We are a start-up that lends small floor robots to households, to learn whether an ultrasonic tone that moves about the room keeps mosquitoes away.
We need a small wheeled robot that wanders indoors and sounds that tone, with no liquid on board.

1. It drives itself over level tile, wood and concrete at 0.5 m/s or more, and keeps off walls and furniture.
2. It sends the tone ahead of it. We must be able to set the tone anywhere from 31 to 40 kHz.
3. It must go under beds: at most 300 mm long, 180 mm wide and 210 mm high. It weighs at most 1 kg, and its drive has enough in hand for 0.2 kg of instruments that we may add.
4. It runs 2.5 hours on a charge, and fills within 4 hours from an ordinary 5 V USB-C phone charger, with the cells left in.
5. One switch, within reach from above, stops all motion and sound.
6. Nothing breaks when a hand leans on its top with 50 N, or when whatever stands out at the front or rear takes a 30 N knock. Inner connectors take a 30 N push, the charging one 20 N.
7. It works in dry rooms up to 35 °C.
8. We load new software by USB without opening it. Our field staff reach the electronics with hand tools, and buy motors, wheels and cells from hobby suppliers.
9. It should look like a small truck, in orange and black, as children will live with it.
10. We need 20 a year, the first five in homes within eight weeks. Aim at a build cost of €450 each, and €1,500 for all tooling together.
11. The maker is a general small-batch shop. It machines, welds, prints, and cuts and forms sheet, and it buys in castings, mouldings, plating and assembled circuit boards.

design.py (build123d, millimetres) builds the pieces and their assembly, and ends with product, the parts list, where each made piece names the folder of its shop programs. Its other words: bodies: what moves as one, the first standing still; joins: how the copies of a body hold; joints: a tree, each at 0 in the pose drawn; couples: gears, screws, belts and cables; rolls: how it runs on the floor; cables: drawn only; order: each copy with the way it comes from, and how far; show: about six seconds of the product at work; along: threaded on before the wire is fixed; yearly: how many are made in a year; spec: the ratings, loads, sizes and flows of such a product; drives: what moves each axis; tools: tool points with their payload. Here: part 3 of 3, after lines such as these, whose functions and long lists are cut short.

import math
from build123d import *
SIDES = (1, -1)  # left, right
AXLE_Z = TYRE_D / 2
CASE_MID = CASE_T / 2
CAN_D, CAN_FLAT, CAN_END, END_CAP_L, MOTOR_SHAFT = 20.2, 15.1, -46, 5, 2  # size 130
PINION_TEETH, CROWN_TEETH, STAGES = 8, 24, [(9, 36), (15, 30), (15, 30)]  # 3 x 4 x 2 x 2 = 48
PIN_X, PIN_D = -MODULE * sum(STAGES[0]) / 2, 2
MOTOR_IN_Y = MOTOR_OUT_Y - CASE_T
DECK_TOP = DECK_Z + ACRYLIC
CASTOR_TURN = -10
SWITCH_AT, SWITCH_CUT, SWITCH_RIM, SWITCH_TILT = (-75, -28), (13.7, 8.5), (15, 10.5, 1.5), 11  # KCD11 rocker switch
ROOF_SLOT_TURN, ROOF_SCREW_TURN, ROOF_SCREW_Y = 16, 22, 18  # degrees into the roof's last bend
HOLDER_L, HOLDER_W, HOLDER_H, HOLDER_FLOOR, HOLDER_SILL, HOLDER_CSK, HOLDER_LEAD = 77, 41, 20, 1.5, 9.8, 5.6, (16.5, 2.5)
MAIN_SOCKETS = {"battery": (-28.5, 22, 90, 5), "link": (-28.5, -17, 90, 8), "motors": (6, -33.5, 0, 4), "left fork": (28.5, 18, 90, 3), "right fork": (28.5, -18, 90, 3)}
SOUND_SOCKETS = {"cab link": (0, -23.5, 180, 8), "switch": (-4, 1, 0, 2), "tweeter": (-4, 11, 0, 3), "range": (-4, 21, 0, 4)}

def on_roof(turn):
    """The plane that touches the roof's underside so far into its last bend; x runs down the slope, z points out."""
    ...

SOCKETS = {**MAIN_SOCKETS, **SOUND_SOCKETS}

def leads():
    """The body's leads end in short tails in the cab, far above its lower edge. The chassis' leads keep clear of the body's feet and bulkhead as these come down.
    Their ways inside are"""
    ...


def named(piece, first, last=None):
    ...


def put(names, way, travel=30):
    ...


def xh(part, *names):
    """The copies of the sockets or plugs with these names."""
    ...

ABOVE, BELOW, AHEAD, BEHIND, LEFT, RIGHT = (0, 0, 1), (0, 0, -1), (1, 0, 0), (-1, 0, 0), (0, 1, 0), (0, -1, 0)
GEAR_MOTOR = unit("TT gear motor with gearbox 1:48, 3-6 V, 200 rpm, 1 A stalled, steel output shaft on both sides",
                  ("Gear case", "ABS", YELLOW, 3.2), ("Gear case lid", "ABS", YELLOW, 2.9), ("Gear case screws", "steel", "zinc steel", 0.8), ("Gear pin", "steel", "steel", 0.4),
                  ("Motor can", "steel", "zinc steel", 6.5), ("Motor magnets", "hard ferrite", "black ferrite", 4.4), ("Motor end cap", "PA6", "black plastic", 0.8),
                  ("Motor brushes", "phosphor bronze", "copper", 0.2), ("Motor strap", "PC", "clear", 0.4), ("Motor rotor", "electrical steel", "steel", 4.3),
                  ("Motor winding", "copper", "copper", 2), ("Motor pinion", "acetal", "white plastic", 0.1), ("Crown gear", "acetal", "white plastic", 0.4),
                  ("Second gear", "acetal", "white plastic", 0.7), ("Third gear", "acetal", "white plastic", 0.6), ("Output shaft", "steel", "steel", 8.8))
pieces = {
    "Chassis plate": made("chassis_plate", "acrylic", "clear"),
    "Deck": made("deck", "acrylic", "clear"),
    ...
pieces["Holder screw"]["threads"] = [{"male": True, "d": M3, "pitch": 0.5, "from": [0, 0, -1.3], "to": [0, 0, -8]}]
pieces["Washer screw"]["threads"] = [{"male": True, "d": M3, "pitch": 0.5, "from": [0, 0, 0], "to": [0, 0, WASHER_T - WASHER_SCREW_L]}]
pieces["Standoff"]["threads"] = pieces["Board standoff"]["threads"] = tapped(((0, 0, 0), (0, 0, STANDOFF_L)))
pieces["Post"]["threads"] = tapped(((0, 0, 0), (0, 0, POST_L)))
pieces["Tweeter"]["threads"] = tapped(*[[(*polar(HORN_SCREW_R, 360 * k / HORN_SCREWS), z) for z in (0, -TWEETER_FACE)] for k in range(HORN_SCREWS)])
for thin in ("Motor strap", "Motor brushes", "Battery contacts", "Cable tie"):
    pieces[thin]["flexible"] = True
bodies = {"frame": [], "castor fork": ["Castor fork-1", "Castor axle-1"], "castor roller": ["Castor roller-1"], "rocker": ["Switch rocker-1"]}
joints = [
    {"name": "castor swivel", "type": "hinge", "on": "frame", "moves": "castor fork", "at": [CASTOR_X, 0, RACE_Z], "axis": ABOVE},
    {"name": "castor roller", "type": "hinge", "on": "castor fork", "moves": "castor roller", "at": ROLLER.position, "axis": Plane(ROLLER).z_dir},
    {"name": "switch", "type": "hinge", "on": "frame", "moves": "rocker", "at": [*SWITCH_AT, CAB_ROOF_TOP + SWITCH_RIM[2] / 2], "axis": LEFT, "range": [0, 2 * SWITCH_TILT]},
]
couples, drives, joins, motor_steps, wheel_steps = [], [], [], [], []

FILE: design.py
for n, s, side in zip((1, 2), SIDES, ("left", "right")):
    middle = s * (MOTOR_IN_Y + CASE_MID)
    train = [("wheel", ["Output shaft", "Wheel hub", "Tyre", "Slotted disc"], 0, LEFT, None), ("third gear", ["Third gear"], PIN_X, LEFT, -STAGES[2][1] / STAGES[2][0]),
             ("second gear", ["Second gear"], 0, LEFT, -STAGES[1][1] / STAGES[1][0]), ("crown gear", ["Crown gear"], PIN_X, LEFT, -STAGES[0][1] / STAGES[0][0]),
             ("rotor", ["Motor pinion", "Motor rotor", "Motor winding"], CAN_END, AHEAD, -s * CROWN_TEETH / PINION_TEETH)]
    for (name, parts, x, axis, ratio), before in zip(train, [None] + train):
        bodies[f"{side} {name}"] = [f"{part}-{n}" for part in parts]
        joints.append({"name": f"{side} {name}", "type": "hinge", "on": "frame", "moves": f"{side} {name}", "at": [x, middle, AXLE_Z], "axis": axis})
        if before:
            couples.append({"follows": f"{side} {name}", "drive": f"{side} {before[0]}", "ratio": ratio, "between": [f"{parts[0]}-{n}", f"{before[1][0]}-{n}"], "unit": True})
    # The motor gives 0.13 N m an ampere. The driver holds each to 0.61 A forward, and to 0.33 A (0.043 N m) when it drives backward, to back or to stop:
    # the two wheels then give 0.086 N m, and it takes 0.097 to lift the castor.
    drives.append({"joint": f"{side} wheel", "by": [f"Motor can-{n}", f"Motor rotor-{n}"], "rated": 0.04, "peak": 0.079, "speed": 1200})
    box_side, cab_side = (f"{side.capitalize()} {part} side-1" for part in ("box", "cab"))
    joins += [*[[f"{part}-{n}", f"Output shaft-{n}", "press"] for part in ("Wheel hub", "Slotted disc")],
              [f"Insert-{n + 4}", "Sensor saddle-1", "press"],  # knurled, and melted in
              [f"Motor capacitor-{n}", f"Motor brushes-{n}", "solder"], [cab_side, box_side, "glue"],
              [f"Body foot-{n}", box_side, "glue"], [f"Body foot-{n + 2}", cab_side, "glue"],
              *[[f"{panel}-1", box_side, "glue"] for panel in ("Front wall", "Bulkhead", "Roof")],
              *[[f"{panel}-1", cab_side, "glue"] for panel in ("Bonnet", "Cab roof")]]
    outside, inside = (0, s, 0), (0, -s, 0)
    motor_steps += [
        {"group": f"{side} motor", "steps": [{"put": [f"{part}-{n}" for part in GEAR_MOTOR]}, put([f"Motor capacitor-{n}"], outside), put([f"Slotted disc-{n}"], inside)]},
        put([f"Motor tab-{n}"], ABOVE, 40), put([f"@{side} motor"], BELOW), put([f"Motor tab-{n + 2}"], outside),
        *[step for k in (2 * n - 1, 2 * n) for step in (put([f"Motor screw-{k}"], outside, 35), put([f"Lock nut-{k}"], inside, 6))]]
    wheel_steps.append(put([f"Wheel hub-{n}", f"Tyre-{n}"], outside))
joins += [
    *[[f"Insert-{n}", f"Body foot-{n}", "press"] for n in range(1, 5)],  # knurled, and melted in
    *[[socket, "Sound board-1", "solder"] for socket in xh("socket", *SOUND_SOCKETS)],
    *[[socket, "Main board-1", "solder"] for socket in [*xh("socket", *MAIN_SOCKETS), *named("Controller socket", 1, 2), "Charge socket-1"]],
    # Plugs and controller hold by their sprung contacts, and pull off by hand
    *[[plug, socket, "press"] for plug, socket in zip(xh("plug", *SOCKETS), xh("socket", *SOCKETS))],
    *[["Controller pins-1", socket, "press"] for socket in named("Controller socket", 1, 2)],
    ["Thermistor-1", "Cell-1", "glue"], ["Switch housing-1", "Cab roof-1", "snap"],
    ["Horn barrel-1", "Front wall-1", "glue"], ["Sensor barrel-1", "Sensor case front-1", "glue"],
    ["Range transducer-1", "Sensor barrel-1", "glue"],
    *[["Cell strap-1", held, "tie"] for held in ("Battery holder-1", "Cell-1", "Cell-2")],  # drawn tight and closed on itself by hook and loop
]

order = [
    {"put": ["Chassis plate-1"]},
    put(named("Standoff", 1, 4), BELOW), put(named("Short screw", 1, 4), ABOVE),
    put(["Castor plate-1", "Castor balls-1", "Castor fork-1", "Castor axle-1", "Castor roller-1"], BELOW), put(named("Short screw", 5, 8), BELOW),
    *motor_steps,
    put(named("Optical fork", 1, 2), ABOVE), put(named("Screw", 1, 2), ABOVE), put(named("Nut", 1, 2), BELOW),
    put(named("Post", 1, 4), ABOVE), put(named("Short screw", 9, 12), BELOW),
    {"group": "sound board", "steps": [{"put": ["Sound board-1"]}, put(xh("socket", *SOUND_SOCKETS), RIGHT)]},
    {"group": "main board", "steps": [
        {"put": ["Main board-1"]}, put([*xh("socket", *MAIN_SOCKETS), *named("Controller socket", 1, 2), "Charge socket-1"], ABOVE),
        put(["Controller board-1", "Controller pins-1", "Controller chips-1", "Controller USB-1"], ABOVE)]},
    {"group": "mast", "steps": [{"put": ["Board mast-1"]}, put(named("Board standoff", 5, 8), RIGHT), put(named("Short screw", 25, 28), LEFT)]},
    {"group": "deck", "steps": [
        {"put": ["Deck-1"]}, put(["@mast"], ABOVE), put(named("Washer screw", 1, 2), BELOW), put(named("Lock nut", 5, 6), ABOVE, 10),
        put(["Front skid-1"], BELOW), put(named("Washer screw", 7, 8), BELOW), put(named("Lock nut", 7, 8), ABOVE, 10),
        put(named("Board standoff", 1, 4), ABOVE), put(named("Short screw", 17, 20), BELOW), put(named("Post", 5, 6), BELOW), put(named("Short screw", 33, 34), ABOVE),
        {"put": ["Battery holder-1", "Battery contacts-1"], "path": [[0, 0, 2], [-HOLDER_W, 0, 0]]}, put(named("Holder screw", 1, 2), ABOVE), put(named("Nut", 3, 4), BELOW),
        put(named("Cell liner", 1, 2), ABOVE, 20), put(["@main board"], ABOVE), put(named("Short screw", 21, 24), ABOVE),
        put(["@sound board"], RIGHT), put(named("Short screw", 29, 32), RIGHT)]},
    put(["@deck"], ABOVE), put(named("Short screw", 13, 16), ABOVE),
    *[{"put": [cell], "path": [[0, 0, HOLDER_H - 1], [-HOLDER_W, 0, 0]]} for cell in ("Cell-1", "Cell-2")], {"put": ["Cell strap-1"], "in_place": "threaded"},
    put(["Thermistor-1"], ABOVE, 10), put(xh("plug", *MAIN_SOCKETS), ABOVE), put(xh("plug", "cab link"), RIGHT),
    {"put": named("Cable tie", 1, 2), "in_place": "tied"},
    *[{"group": f"foot {n}", "steps": [{"put": [f"Body foot-{n}"]}, put([f"Insert-{n}"], ABOVE)]} for n in range(1, 5)],
    *[{"group": f"{side} cab side", "steps": [{"put": [f"{side.capitalize()} cab side-1"]}, put([f"Pod-{n}"], (0, s, 0)), put(named("Tapping screw", 2 * n - 1, 2 * n), (0, -s, 0))]}
      for n, s, side in zip((1, 2), SIDES, ("left", "right"))],
    {"group": "sensor", "steps": [
        {"put": ["Sensor case front-1"]}, put(["Sensor barrel-1"], AHEAD), put(["Range board-1", "Range transducer-1"], BEHIND),
        put(["Lead sleeve-1"], BEHIND), put(["Sensor case rear-1"], BEHIND)]},
    {"group": "sensor head", "steps": [
        {"put": ["Sensor saddle-1"]}, put(named("Insert", 5, 6), ABOVE), put(["Sensor bracket-1"], ABOVE), put(named("Countersunk screw", 1, 2), ABOVE),
        put(["@sensor"], AHEAD), put(named("Sensor screw", 1, 4), BEHIND)]},
    {"group": "body", "steps": [
        {"put": ["Left box side-1"]}, put(["Front wall-1", "Bulkhead-1"], RIGHT), put(["Right box side-1"], RIGHT), put(["Roof-1"], ABOVE),
        put(["@left cab side"], LEFT), put(["Bonnet-1", "Cab roof-1"], RIGHT, 90), put(["@right cab side"], RIGHT),
        *[put([f"@foot {n}"], BELOW) for n in range(1, 5)],
        put(["Horn barrel-1"], AHEAD), put(["Horn-1"], AHEAD), put(["Tweeter-1", "Tweeter element-1"], BEHIND, 15), put(named("Horn screw", 1, 3), AHEAD),
        put(["@sensor head"], on_roof(ROOF_SCREW_TURN).z_dir), put(named("Tapping screw", 5, 6), -on_roof(ROOF_SCREW_TURN).z_dir, 10),
        put(["Switch housing-1", "Switch rocker-1"], ABOVE), {"put": ["Cable tie-3"], "in_place": "tied"}]},
    put(["@body"], ABOVE, 110), put(named("Washer screw", 3, 6), BELOW),  # to 0.3 N m
    put(xh("plug", "switch", "tweeter", "range"), RIGHT),  # through the cab's window
    *wheel_steps,
]

product = {
    "name": "Two-wheeled mosquito robot",
    "yearly": 20,
    "pieces": pieces,
    "bodies": bodies,
    "joins": joins,
    "joints": joints,
    "couples": couples,
    "drives": drives,
    "rolls": {"along": AHEAD, "wheels": [["left wheel", "Tyre-1"], ["right wheel", "Tyre-2"], ["castor roller", "Castor roller-1"]]},
    "tools": [{"on": "Deck-1", "at": [-33, 30, DECK_TOP], "payload_kg": 0.2}],  # it has no load space; this is an allowance for additions
    # Battery rail: two cells, 7.4 V (6 to 8.4), 1.4 A with both motors at their limit; five-way plug, 3 A fuse in its clip and reverse-polarity MOSFET on the main board,
    #   then by the eight-way link and the sound board to the rocker switch and back. The rocker switch is the stop: it cuts the drives and all else but the charger.
    # Charging: 5 V, 1.35 A at the USB-C socket in the left side; the main board's charger gives the cells 0.8 A, evens them by the blue lead from the holder's link,
    #   and watches their thermistor. The controller reads each cell's volts from the charger, and stands still while it is plugged in.
    # Motors: 6 V by pulse width, 0.61 A at most each, from the main board's DRV8848 (1 A a channel), each through a 0.5 A resettable fuse;
    #   a red and a black lead each from the four-way plug, through deck and plate. The controller reads their current, and stops when a wheel is held or slips.
    #   The driver sleeps until the controller wakes it on D4, so the wheels stand still while it starts, is programmed or is reset by its watchdog.
    # Logic rail: 5 V, 0.07 A, from the main board's low-dropout regulator, which holds it down to 5.5 V on the battery rail. It feeds controller, encoders and range sensor.
    # Wheel encoders: 5 V, 10 mA each; a grey three-core lead from each optical fork to its three-way plug, and so to D3 (left) and D2 (right).
    # Range sensor: 5 V, 15 mA; the dark red four-core lead through saddle, roof and bulkhead to the sound board's four-way plug, and by the link to the controller.
    # Tweeter: 9 to 10 V peak to peak, 0.1 A, 27 to 43 kHz, from the sound board's three-way plug. The tone is off from 30 ms before each ranging until its echo,
    #   so that it can't mask it. The contacts of the leads of motors, sensor and tweeter go into their housings after these are threaded.
    "cables": leads(),  # a lead of several cores is drawn to one pin of its plug
    "order": order,
    "show": [
        {"move": {"switch": 2 * SWITCH_TILT}, "seconds": 0.4},
        {"light": True, "seconds": 0.2},
        {"move": {"castor swivel": 180 - CASTOR_TURN, "roll": 30}, "seconds": 0.7},
        {"move": {"roll": 300}, "seconds": 2},
        {"move": {"castor swivel": -CASTOR_TURN, "roll": 260}, "seconds": 0.7},
        {"move": {"roll": 0}, "seconds": 2},
    ],
    "spec": {"size": [270, 158, 190], "grams": 850, "volts": 7.4, "watts": 5, "run_hours": 2.5,
             "loads": [{"on": "Sensor barrel-1", "newtons": 30, "way": BEHIND},  # a knock
                       {"on": "Roof-1", "newtons": 50, "way": BELOW, "at": [0, 0, 168]},  # a hand
                       {"on": xh("plug", "range")[0], "newtons": 30, "way": LEFT},  # plugging in
                       {"on": "Charge socket-1", "newtons": 20, "way": RIGHT}]},  # the charger's plug
}
